We supply installers of low-voltage switchboards, who end copper cables on busbars. They need a copper cable lug for 35 mm² conductor and an M12 bolt.

1. Volume: 500,000 a year. This is a cheap commodity part, so cost matters a great deal.
2. Copper bought for each lug, offcuts included: at most 40 g.
3. Conductor: IEC 60228 class 2, 7 to 7.9 mm across the strands. It should go in at least 20 mm, to suit the installers' strip gauges.
4. The lug is crimped twice with hexagon dies 5 mm wide. Installers carry a die of 10 mm across flats and the DIN 48083 die made for 12.5 mm barrels. One must fit; both would be better.
5. Terminal: flat copper bar to DIN 43673, with a 13.5 mm hole centred 20 mm from the bar's end. M12 bolt at 40 N·m, ISO 7089 washer 24 mm across, and a conical spring washer 29 mm across on top. The flat washer must sit flat with all its play taken up.
6. Hole centre to cable end of the lug: 44 ± 1 mm, as in the DIN 46235 pattern, so that existing cable lengths stay right.
7. At most 16 mm from hole centre to the far end, where a barrier stands.
8. Cable 13 mm over its insulation must leave clear of the plane of the bar's face.
9. 125 A continuous at 50 Hz without running hotter than the cable, and 5 kA for one second.
10. A pull of 2.1 kN along the cable.
11. Indoor switch rooms, sometimes damp. The contact faces must not tarnish.

We run a general metalworking shop with milling, turning, sheet presses, welding and tube machines. Castings, forgings, mouldings and coatings come from regular suppliers.

## Design

The lug has two jobs that want different shapes. The cable wants a round, thick-walled sleeve that can be squeezed for good. The bolt wants a flat plate with room for a washer. Both have to fit into 44 mm between the hole and the cable end, and that length turns out to be the scarcest thing in the brief.

**One metal path from round to flat**

The copper limit settles the starting form. Milled from bar, a lug about 18 mm wide, 13 mm high and 58 mm long starts as 13,600 mm³, or 122 g, against 40 g allowed. A forging is closer, but its bore has to be drilled. The finished lug is 28 g, the drillings from a 17 mm bore are another 8 g and the slug from the bolt hole 4.5 g, so the 40 g is gone before any flash, and there is a drilling operation on every piece. Sheet rolled into a barrel uses little copper, but its seam would open under a hexagon die unless it were brazed.

Seamless tube already has the bore. I leave one end round and press the other end flat, so the current never has to cross a joint inside the lug. The blank has to hold the lug, the slug from the bolt hole and some trim, so it is about 63 mm long and weighs about 34 g. The material is ETP copper, soft annealed: it conducts well, folds flat without cracking and keeps its shape after the crimp.

**The barrel and its die**

The bore is 8.2 mm, which clears the largest conductor by 0.3 mm, or by 0.15 mm at the bore's lower limit. The outside could be 12.5 mm, to suit the DIN die, or 12 mm, which is a stock size. I take 12 mm, with a wall of 1.9 mm. The wall's section is π × 10.1 × 1.9 = 60.3 mm². With 35 mm² of strands there is 95.3 mm² of copper to close into a 10 mm hexagon of 86.6 mm², a squeeze of 9%. With the bore held to ±0.15 mm and the outside to ±0.08 mm, it runs from 5.7 to 12.3%.

A 12.5 mm barrel in the same die would be squeezed by 17%, which I expect to push fins of copper out between its halves. So each barrel suits one die, and I can't have both. In the die made for 12.5 mm barrels, I estimate that mine is squeezed by only about 2%, which won't hold. The packaging has to name the 10 mm die. But it gets thrown away, and a loose crimp can start a fire, so the die's size is also stamped into every lug, on top of the palm between shoulder and hole. It reads 10 mm AF, for across flats, since a bare 10 is the DIN code for 25 mm² lugs. The letters are sunk by 0.2 mm, so the washer still sits flat, but it hides them once the lug is bolted down.

The straight barrel is 15.5 mm long. A 60° lead-in, 9.6 mm across at the mouth, gathers the strands and uses 1.2 mm of that. Two 5 mm crimps fit in the remaining 14.3 mm with 4.3 mm to spare.

**Two leaves make the palm**

Pressed shut, the tube gives a palm of two walls, 3.8 mm thick. I make its width half the mean circumference plus one wall, 15.9 + 1.9 = 17.8 mm. Folding alone gives about 16.7 mm, and the untrimmed 17.8 × 3.8 = 67.6 mm² is 12% more than the tube's section, so the tube's end must be upset before it is pressed. The bolt hole is 13 mm, with a tolerance of 0 to +0.3 mm. That leaves 2.4 mm on each side, of which 1.9 mm is the solid fold that joins the leaves, so the hole doesn't cut them apart.

A 24 mm washer reaches 12 mm from the bolt's centre. Half a millimetre of play between bolt and hole, and as much between washer and bolt, brings it to 13 mm. The flat therefore starts 13 mm from the hole centre. The 29 mm spring washer overlaps the shoulder, but it rides on the 2.5 mm flat washer and passes above the roof: at full play it reaches 15.5 mm from the hole centre, where the roof has risen by 1.4 mm. It must not be fitted straight onto the palm.

At the far end I stop 14 mm from the hole centre, on an arc of 20 mm radius. That keeps the washer on the palm at this end, even at full play, and stays inside the 16 mm limit. At the sides a centred washer overhangs the palm by 3.1 mm.

**Where the 44 mm goes**

Between round and flat there has to be a shoulder. A press die that closes the tube over a mandrel could form a short dome. The mandrel must enter from the side and withdraw at each stroke, which a plain sheet press doesn't do. A flattening die on a tube machine needs no mandrel and leaves a straight ramp of 1.2 diameters, 14.4 mm. I choose that, and I pay for it in length: 13 mm of flat and 14.4 mm of ramp leave about 17 mm of round bore.

Inside the shoulder the bore closes to a wedge, which stops the strands. A 7.9 mm bundle goes about 0.5 mm into the wedge and a 7 mm one about 2 mm, so the conductor enters by 17 to 19 mm and not the 20 mm asked for. I could get the rest by moving the mouth out, but that breaks the 44 mm that fixes cable lengths. A short stretch of bare strand under the installer's shrink sleeve does less harm, but it still misses the target. The shoulder must lose at least 20 − 17 = 3 mm, which takes the mandrel die and a slide to drive it.

The underside stays in one plane from the palm to the neck, so the bar can support it. From the neck the barrel rises by 4° through a bend of 18 mm radius. A straight barrel would put the cable's axis 6 mm above the bar's face, and cable with a radius of 6.5 mm would foul that plane. With the rise, the axis is 7.1 mm up at the mouth and the insulation clears by 0.6 mm. A sleeve can use up that gap, but the bar itself has ended 7 mm before the barrel begins.

**Making half a million**

The tube is cut to length. One machine then upsets the palm end, sets the 4°, presses the palm flat and stamps it in the same stroke, and punches the hole with the mouth against a stop. The die leaves the folds and tip square, so one ball cutter rounds the folds to 2.3 mm and cuts the tip's arc. The contact faces stay as pressed. The mouth is countersunk in one plunge. Tumbling takes off burrs that would cut strands or hold the palm off the bar. Then the lugs are barrel-plated with 5 to 8 µm of tin, and less deep in the bore. The bore drains through the mouth, but the seam between the leaves holds liquid and needs a thorough rinse.

Nothing is assembled at the factory, and I buy only tube and plating. The installer slides on a sleeve, strips the cable, pushes the strands to the stop and turns the palm to suit the bar. He crimps twice, starting nearest the palm, then shrinks the sleeve and bolts the lug down.

**Pull and current**

At 40 N·m the bolt gives about 40 / (0.2 × 0.012) = 16.7 kN. With friction of 0.2 the palm holds about 3.3 kN before it slips, which covers the 2.1 kN pull when freshly tightened. The bolt must keep 2.1 / 0.2 = 10.5 kN, and whether it does as the soft copper settles has to be tested. If the bolt is loose, the load goes through the two strips beside the hole. They have about 16 mm² together, so they see 130 MPa of plain tension. Soft copper stretches at that, and I expect the eye to break at about 3.4 kN.

The pull also acts above the palm. At the foot of the shoulder its line is 3 mm above the palm's middle, giving 6.4 N·m and about 160 MPa of bending, on top of 32 MPa of tension, if nothing supports the shoulder. The bar runs 7 mm past that foot and should take most of the bending. On a shorter pad, or under a hard sideways shove on the cable, the neck will bend a little, so the instructions must ask for the full 20 mm of bar and a clamp on the cable.

At 125 A the barrel carries 2.1 A/mm² and the strands 3.6 A/mm². The strips beside the hole are the thin place. If half the current were still in the palm there, they would carry 3.9 A/mm², or about 155 A/mm² in the fault, slightly more than the strands. The bar cools them, but that needs proof.

**Check against the brief**

1. Volume and cost: not shown. The time and cost per lug have to be worked out for 500,000 a year, above all for the ball cutter. A mandrel die would spare the trimming and may well be cheaper per lug.
2. Copper: met, about 34 g for the blank. The 6 g left under the limit is 11 mm of tube, more than a saw cut and a share of the bar ends need.
3. Conductor: the fit is met, with a bore of at least 8.05 mm for strands of 7.9 mm; the depth is missed, at 17 to 19 mm.
4. Dies: the barrel has room for two crimps with the 10 mm die, but trials must show that a 5.7% squeeze grips and 12.3% leaves no fins, or the tube's tolerances must shrink. The wish for both is missed; it would take a second lug with a 12.5 mm barrel.
5. Terminal and washers: met at nominal sizes, with 13 mm of flat, but missed at the worst place. With the hole at 13.3 mm the washer can reach 13.15 mm and ride on the shoulder's foot. The flat must grow and the shoulder give up that length too; how much has to be worked out from all the tolerances.
6. Hole centre to cable end: met, 43.7 mm at the upper rim and 44.5 mm at the lower. A coarse general tolerance, ±0.8 mm, would let the lower rim reach 45.3 mm, so I take the medium one, ±0.3 mm, which keeps both rims between 43.4 and 44.8 mm.
7. Far end: met, 14 mm.
8. Cable clearance: met, 0.6 mm at the mouth, and still 0.3 mm if the barrel rises by only 3°.
9. Current and fault: to be tested.
10. Pull: to be tested, above all the grip of the crimp.
11. Damp: tin protects the faces; to be tested. Moisture can creep along the seam into the bore, and a sleeve over the barrel doesn't close that path. If the strands corrode in the test, the seam must be soldered shut.

**Still to do**

The model that follows still has the long shoulder and the short flat. All three steps hold up its release.

1. Settle flat and shoulder together, with the roof still under the spring washer, and work out the time and cost per lug with the mandrel die.
2. Upset and press trial tubes, measure their palms and look for cracks in the folds, because upsetting hardens the copper.
3. Test finished, crimped lugs for heating, fault current, pull and damp.

design.py (build123d, millimetres) builds the pieces and their assembly, and ends with product, the parts list, where each made piece names the folder of its shop programs. Its other words: bodies: what moves as one, the first standing still; order: each copy with the way it comes from, and how far; stands: false if it is held, hung or bolted down; mounted: what a wall, door or bench holds; yearly: how many are made in a year; spec: the ratings, loads, sizes and flows of such a product; tools: tool points with their payload; tolerances: datums, sizes and fits that matter, by piece.

FILE: design.py
"""Tinned copper tube cable lug for a 35 mm2 conductor and an M12 bolt."""
from math import pi

from build123d import *


MATERIAL = "copper ETP"  # seamless tube, soft annealed, so that it folds and crimps without cracking

# Barrel: the tube as drawn. A hexagon die of 10 across flats squeezes it and the strands by 9%
TUBE_D = 12  # the stock size next to 12.5
BORE_D = 8.2  # DIN 46235, 35 mm2
WALL = round((TUBE_D - BORE_D) / 2, 1)
BARREL_L = 15.5
LEAD_D, LEAD_ANGLE = 9.6, 60  # a cone that gathers the strands
RIM_BREAK = 0.2
LEAN, BEND_R = 4, 18  # the barrel rises from the contact face, so that crimp and sleeve clear the bar

# Palm: the tube pressed shut, two leaves joined by a fold along each side
PALM_T = 2 * WALL
PALM_W = round(pi * (TUBE_D - WALL) / 2 + WALL, 1)
SEAM = 0.03  # between the leaves
FOLD_R, FOLD_FLAT = 2.3, 0.1
HOLE_D = 13  # DIN 46235, M12
HOLE_Y = 44.5
LENGTH = 58.5
TIP_R = 20
FOOT_Y = 31.5  # flat from here, for the ISO 7089 M12 washer of 24 with all its play
STAMP, STAMP_SIZE, STAMP_DEPTH = "10 mm AF", 2.5, 0.2  # the crimp die; a bare 10 is the DIN code for 25 mm2

# Shoulder
NECK_Y = FOOT_Y - 1.2 * TUBE_D
SHOULDER = [(22, 3.9, 5.2), (27, 2.3, 3.5)]  # y, and the fold's radii toward the roof and toward the floor
WEDGE_Y = FOOT_Y - 0.5  # the bore tapers shut here and stops the strands


def across(y, high):
    """The plane across the lug at y, with its origin in the middle of a section that stands on z = 0."""
    return Plane.XZ.offset(-y).shift_origin((0, y, high / 2))


# The barrel's two ends; their normals point toward the cable
NECK = across(NECK_Y, TUBE_D)
MOUTH = Plane(NECK.location * Pos(0, BEND_R) * Rot(-LEAN, 0, 0) * Pos(0, -BEND_R, BARREL_L))


def pressed(y):
    """The tube's width and height at y."""
    share = min(max((y - NECK_Y) / (FOOT_Y - NECK_Y), 0), 1)
    return TUBE_D + share * (PALM_W - TUBE_D), TUBE_D + share * (PALM_T - TUBE_D)


def neck_circle(d):
    """A circle in eight arcs: the short ones spread into the shoulder's roof, flanks and floor."""
    ends = [quarter + side for quarter in range(0, 360, 90) for side in (-1, 1)]
    return Face(Wire([Edge.make_circle(d / 2, NECK, a, b) for a, b in zip(ends, ends[1:] + ends[:1])]))


def shoulder_and_palm():
    """The outside of the tube's pressed end, before the tip is trimmed."""
    with BuildPart() as body:
        sections = [neck_circle(TUBE_D)]
        for y, roof_r, floor_r in SHOULDER:
            wide, high = pressed(y)
            with BuildSketch(across(y, high)) as section:
                Rectangle(wide, high)
                fillet(section.vertices().group_by(Axis.Y)[-1], roof_r)
                fillet(section.vertices().group_by(Axis.Y)[0], floor_r)
            sections.append(section.sketch)
        with BuildSketch(across(FOOT_Y, PALM_T)) as palm:
            RectangleRounded(PALM_W, 2 * FOLD_R + FOLD_FLAT, FOLD_R)
            Rectangle(2 * PALM_W, PALM_T, mode=Mode.INTERSECT)
        loft([*sections, palm.sketch])
        extrude(palm.sketch, LENGTH, dir=(0, 1, 0))
    return body.part


def make_lug():
    """Mouth toward -y, palm toward +y, contact face on z = 0."""
    with BuildPart() as lug:
        add(shoulder_and_palm())
        # Tip
        with BuildSketch(Plane((0, LENGTH - TIP_R, 0))):
            Rectangle(2 * PALM_W, LENGTH, align=(Align.CENTER, Align.MIN))
            Circle(TIP_R, mode=Mode.SUBTRACT)
        extrude(amount=TUBE_D, both=True, mode=Mode.SUBTRACT)
        # The bore closes in a wedge, and runs on to the tip as the seam
        with BuildSketch(across(WEDGE_Y, PALM_T)) as seam:
            RectangleRounded(PALM_W - 2 * WALL, SEAM, SEAM / 3)
        loft([neck_circle(BORE_D), seam.sketch], mode=Mode.SUBTRACT)
        extrude(seam.sketch, LENGTH, dir=(0, 1, 0), mode=Mode.SUBTRACT)
        # Barrel with its lead-in
        with BuildLine(Plane.YZ) as path:
            bend = JernArc((NECK_Y, TUBE_D / 2), (-1, 0), BEND_R, -LEAN)
            Line(bend @ 1, bend @ 1 + (bend % 1) * BARREL_L)
        with BuildSketch(NECK) as tube:
            Circle(TUBE_D / 2)
            Circle(BORE_D / 2, mode=Mode.SUBTRACT)
        sweep(tube.sketch, path.line)
        chamfer(lug.faces().sort_by(Axis.Y)[0].outer_wire().edges(), RIM_BREAK)
        with Locations(MOUTH):
            CounterSinkHole(BORE_D / 2, LEAD_D / 2, BARREL_L / 2, LEAD_ANGLE)
        # Bolt hole
        with Locations((0, HOLE_Y, PALM_T)):
            Hole(HOLE_D / 2)
        # Stamp, on top of the palm between shoulder and hole
        with BuildSketch(Plane((0, (FOOT_Y + HOLE_Y - HOLE_D / 2) / 2, PALM_T))) as stamp:
            Text(STAMP, STAMP_SIZE)
        extrude(stamp.sketch, STAMP_DEPTH, dir=(0, 0, -1), mode=Mode.SUBTRACT)
    return lug.part


if __name__ == "__main__":
    assembly = Compound(children=[
        Location((0, 0, 0)) * make_lug(),  # Lug-1
    ])

CRIMP = list(MOUTH.offset(-BARREL_L / 2).origin)
product = {
    "name": "Tinned copper compression cable lug, 35 mm2, M12",
    "yearly": 500000,
    "pieces": {"Lug": {"folder": "lug", "material": MATERIAL, "finish": "tin"}},
    "bodies": {"lug": ["Lug-1"]},
    "order": [{"put": ["Lug-1"]}],
    "stands": False, "mounted": ["Lug-1"],  # bolted to a busbar or terminal
    "tolerances": {"Lug": {
        "general": "ISO 2768-mL",  # medium, to hold the 44 from hole centre to cable end
        "datums": [[0, (FOOT_Y + HOLE_Y - HOLE_D / 2) / 2, 0], [0, HOLE_Y, PALM_T / 2]],
        "features": [{"at": [0, HOLE_Y, PALM_T / 2], "d": HOLE_D, "size": [0, 0.3]},
                     {"at": CRIMP, "d": BORE_D, "size": [-0.15, 0.15]},
                     {"at": CRIMP, "d": TUBE_D, "size": [-0.08, 0.08]}]}},
    "spec": {
        "mates": [["Lug-1", "lug M12"], ["Lug-1", "hexagon crimp die, 10 across flats"]],
        "size": [PALM_W, LENGTH, round(MOUTH.origin.Z + TUBE_D / 2, 1)], "grams": 28,
        # The lug is bare: volts and amps are the cable's, and it bears the fault current for one second
        "volts": 1000, "amps": 125, "hz": 50, "ka": 5, "watts_lost": 0.6, "ip": 0,
        "swap": {"pull": [0, 0, 1], "grip": "Lug-1", "live": False, "tools": True},  # once the nut is off
        "loads": [{"on": "Lug-1", "newtons": 2100, "way": list(MOUTH.z_dir), "at": CRIMP}],  # the cable's proof pull
    },
}
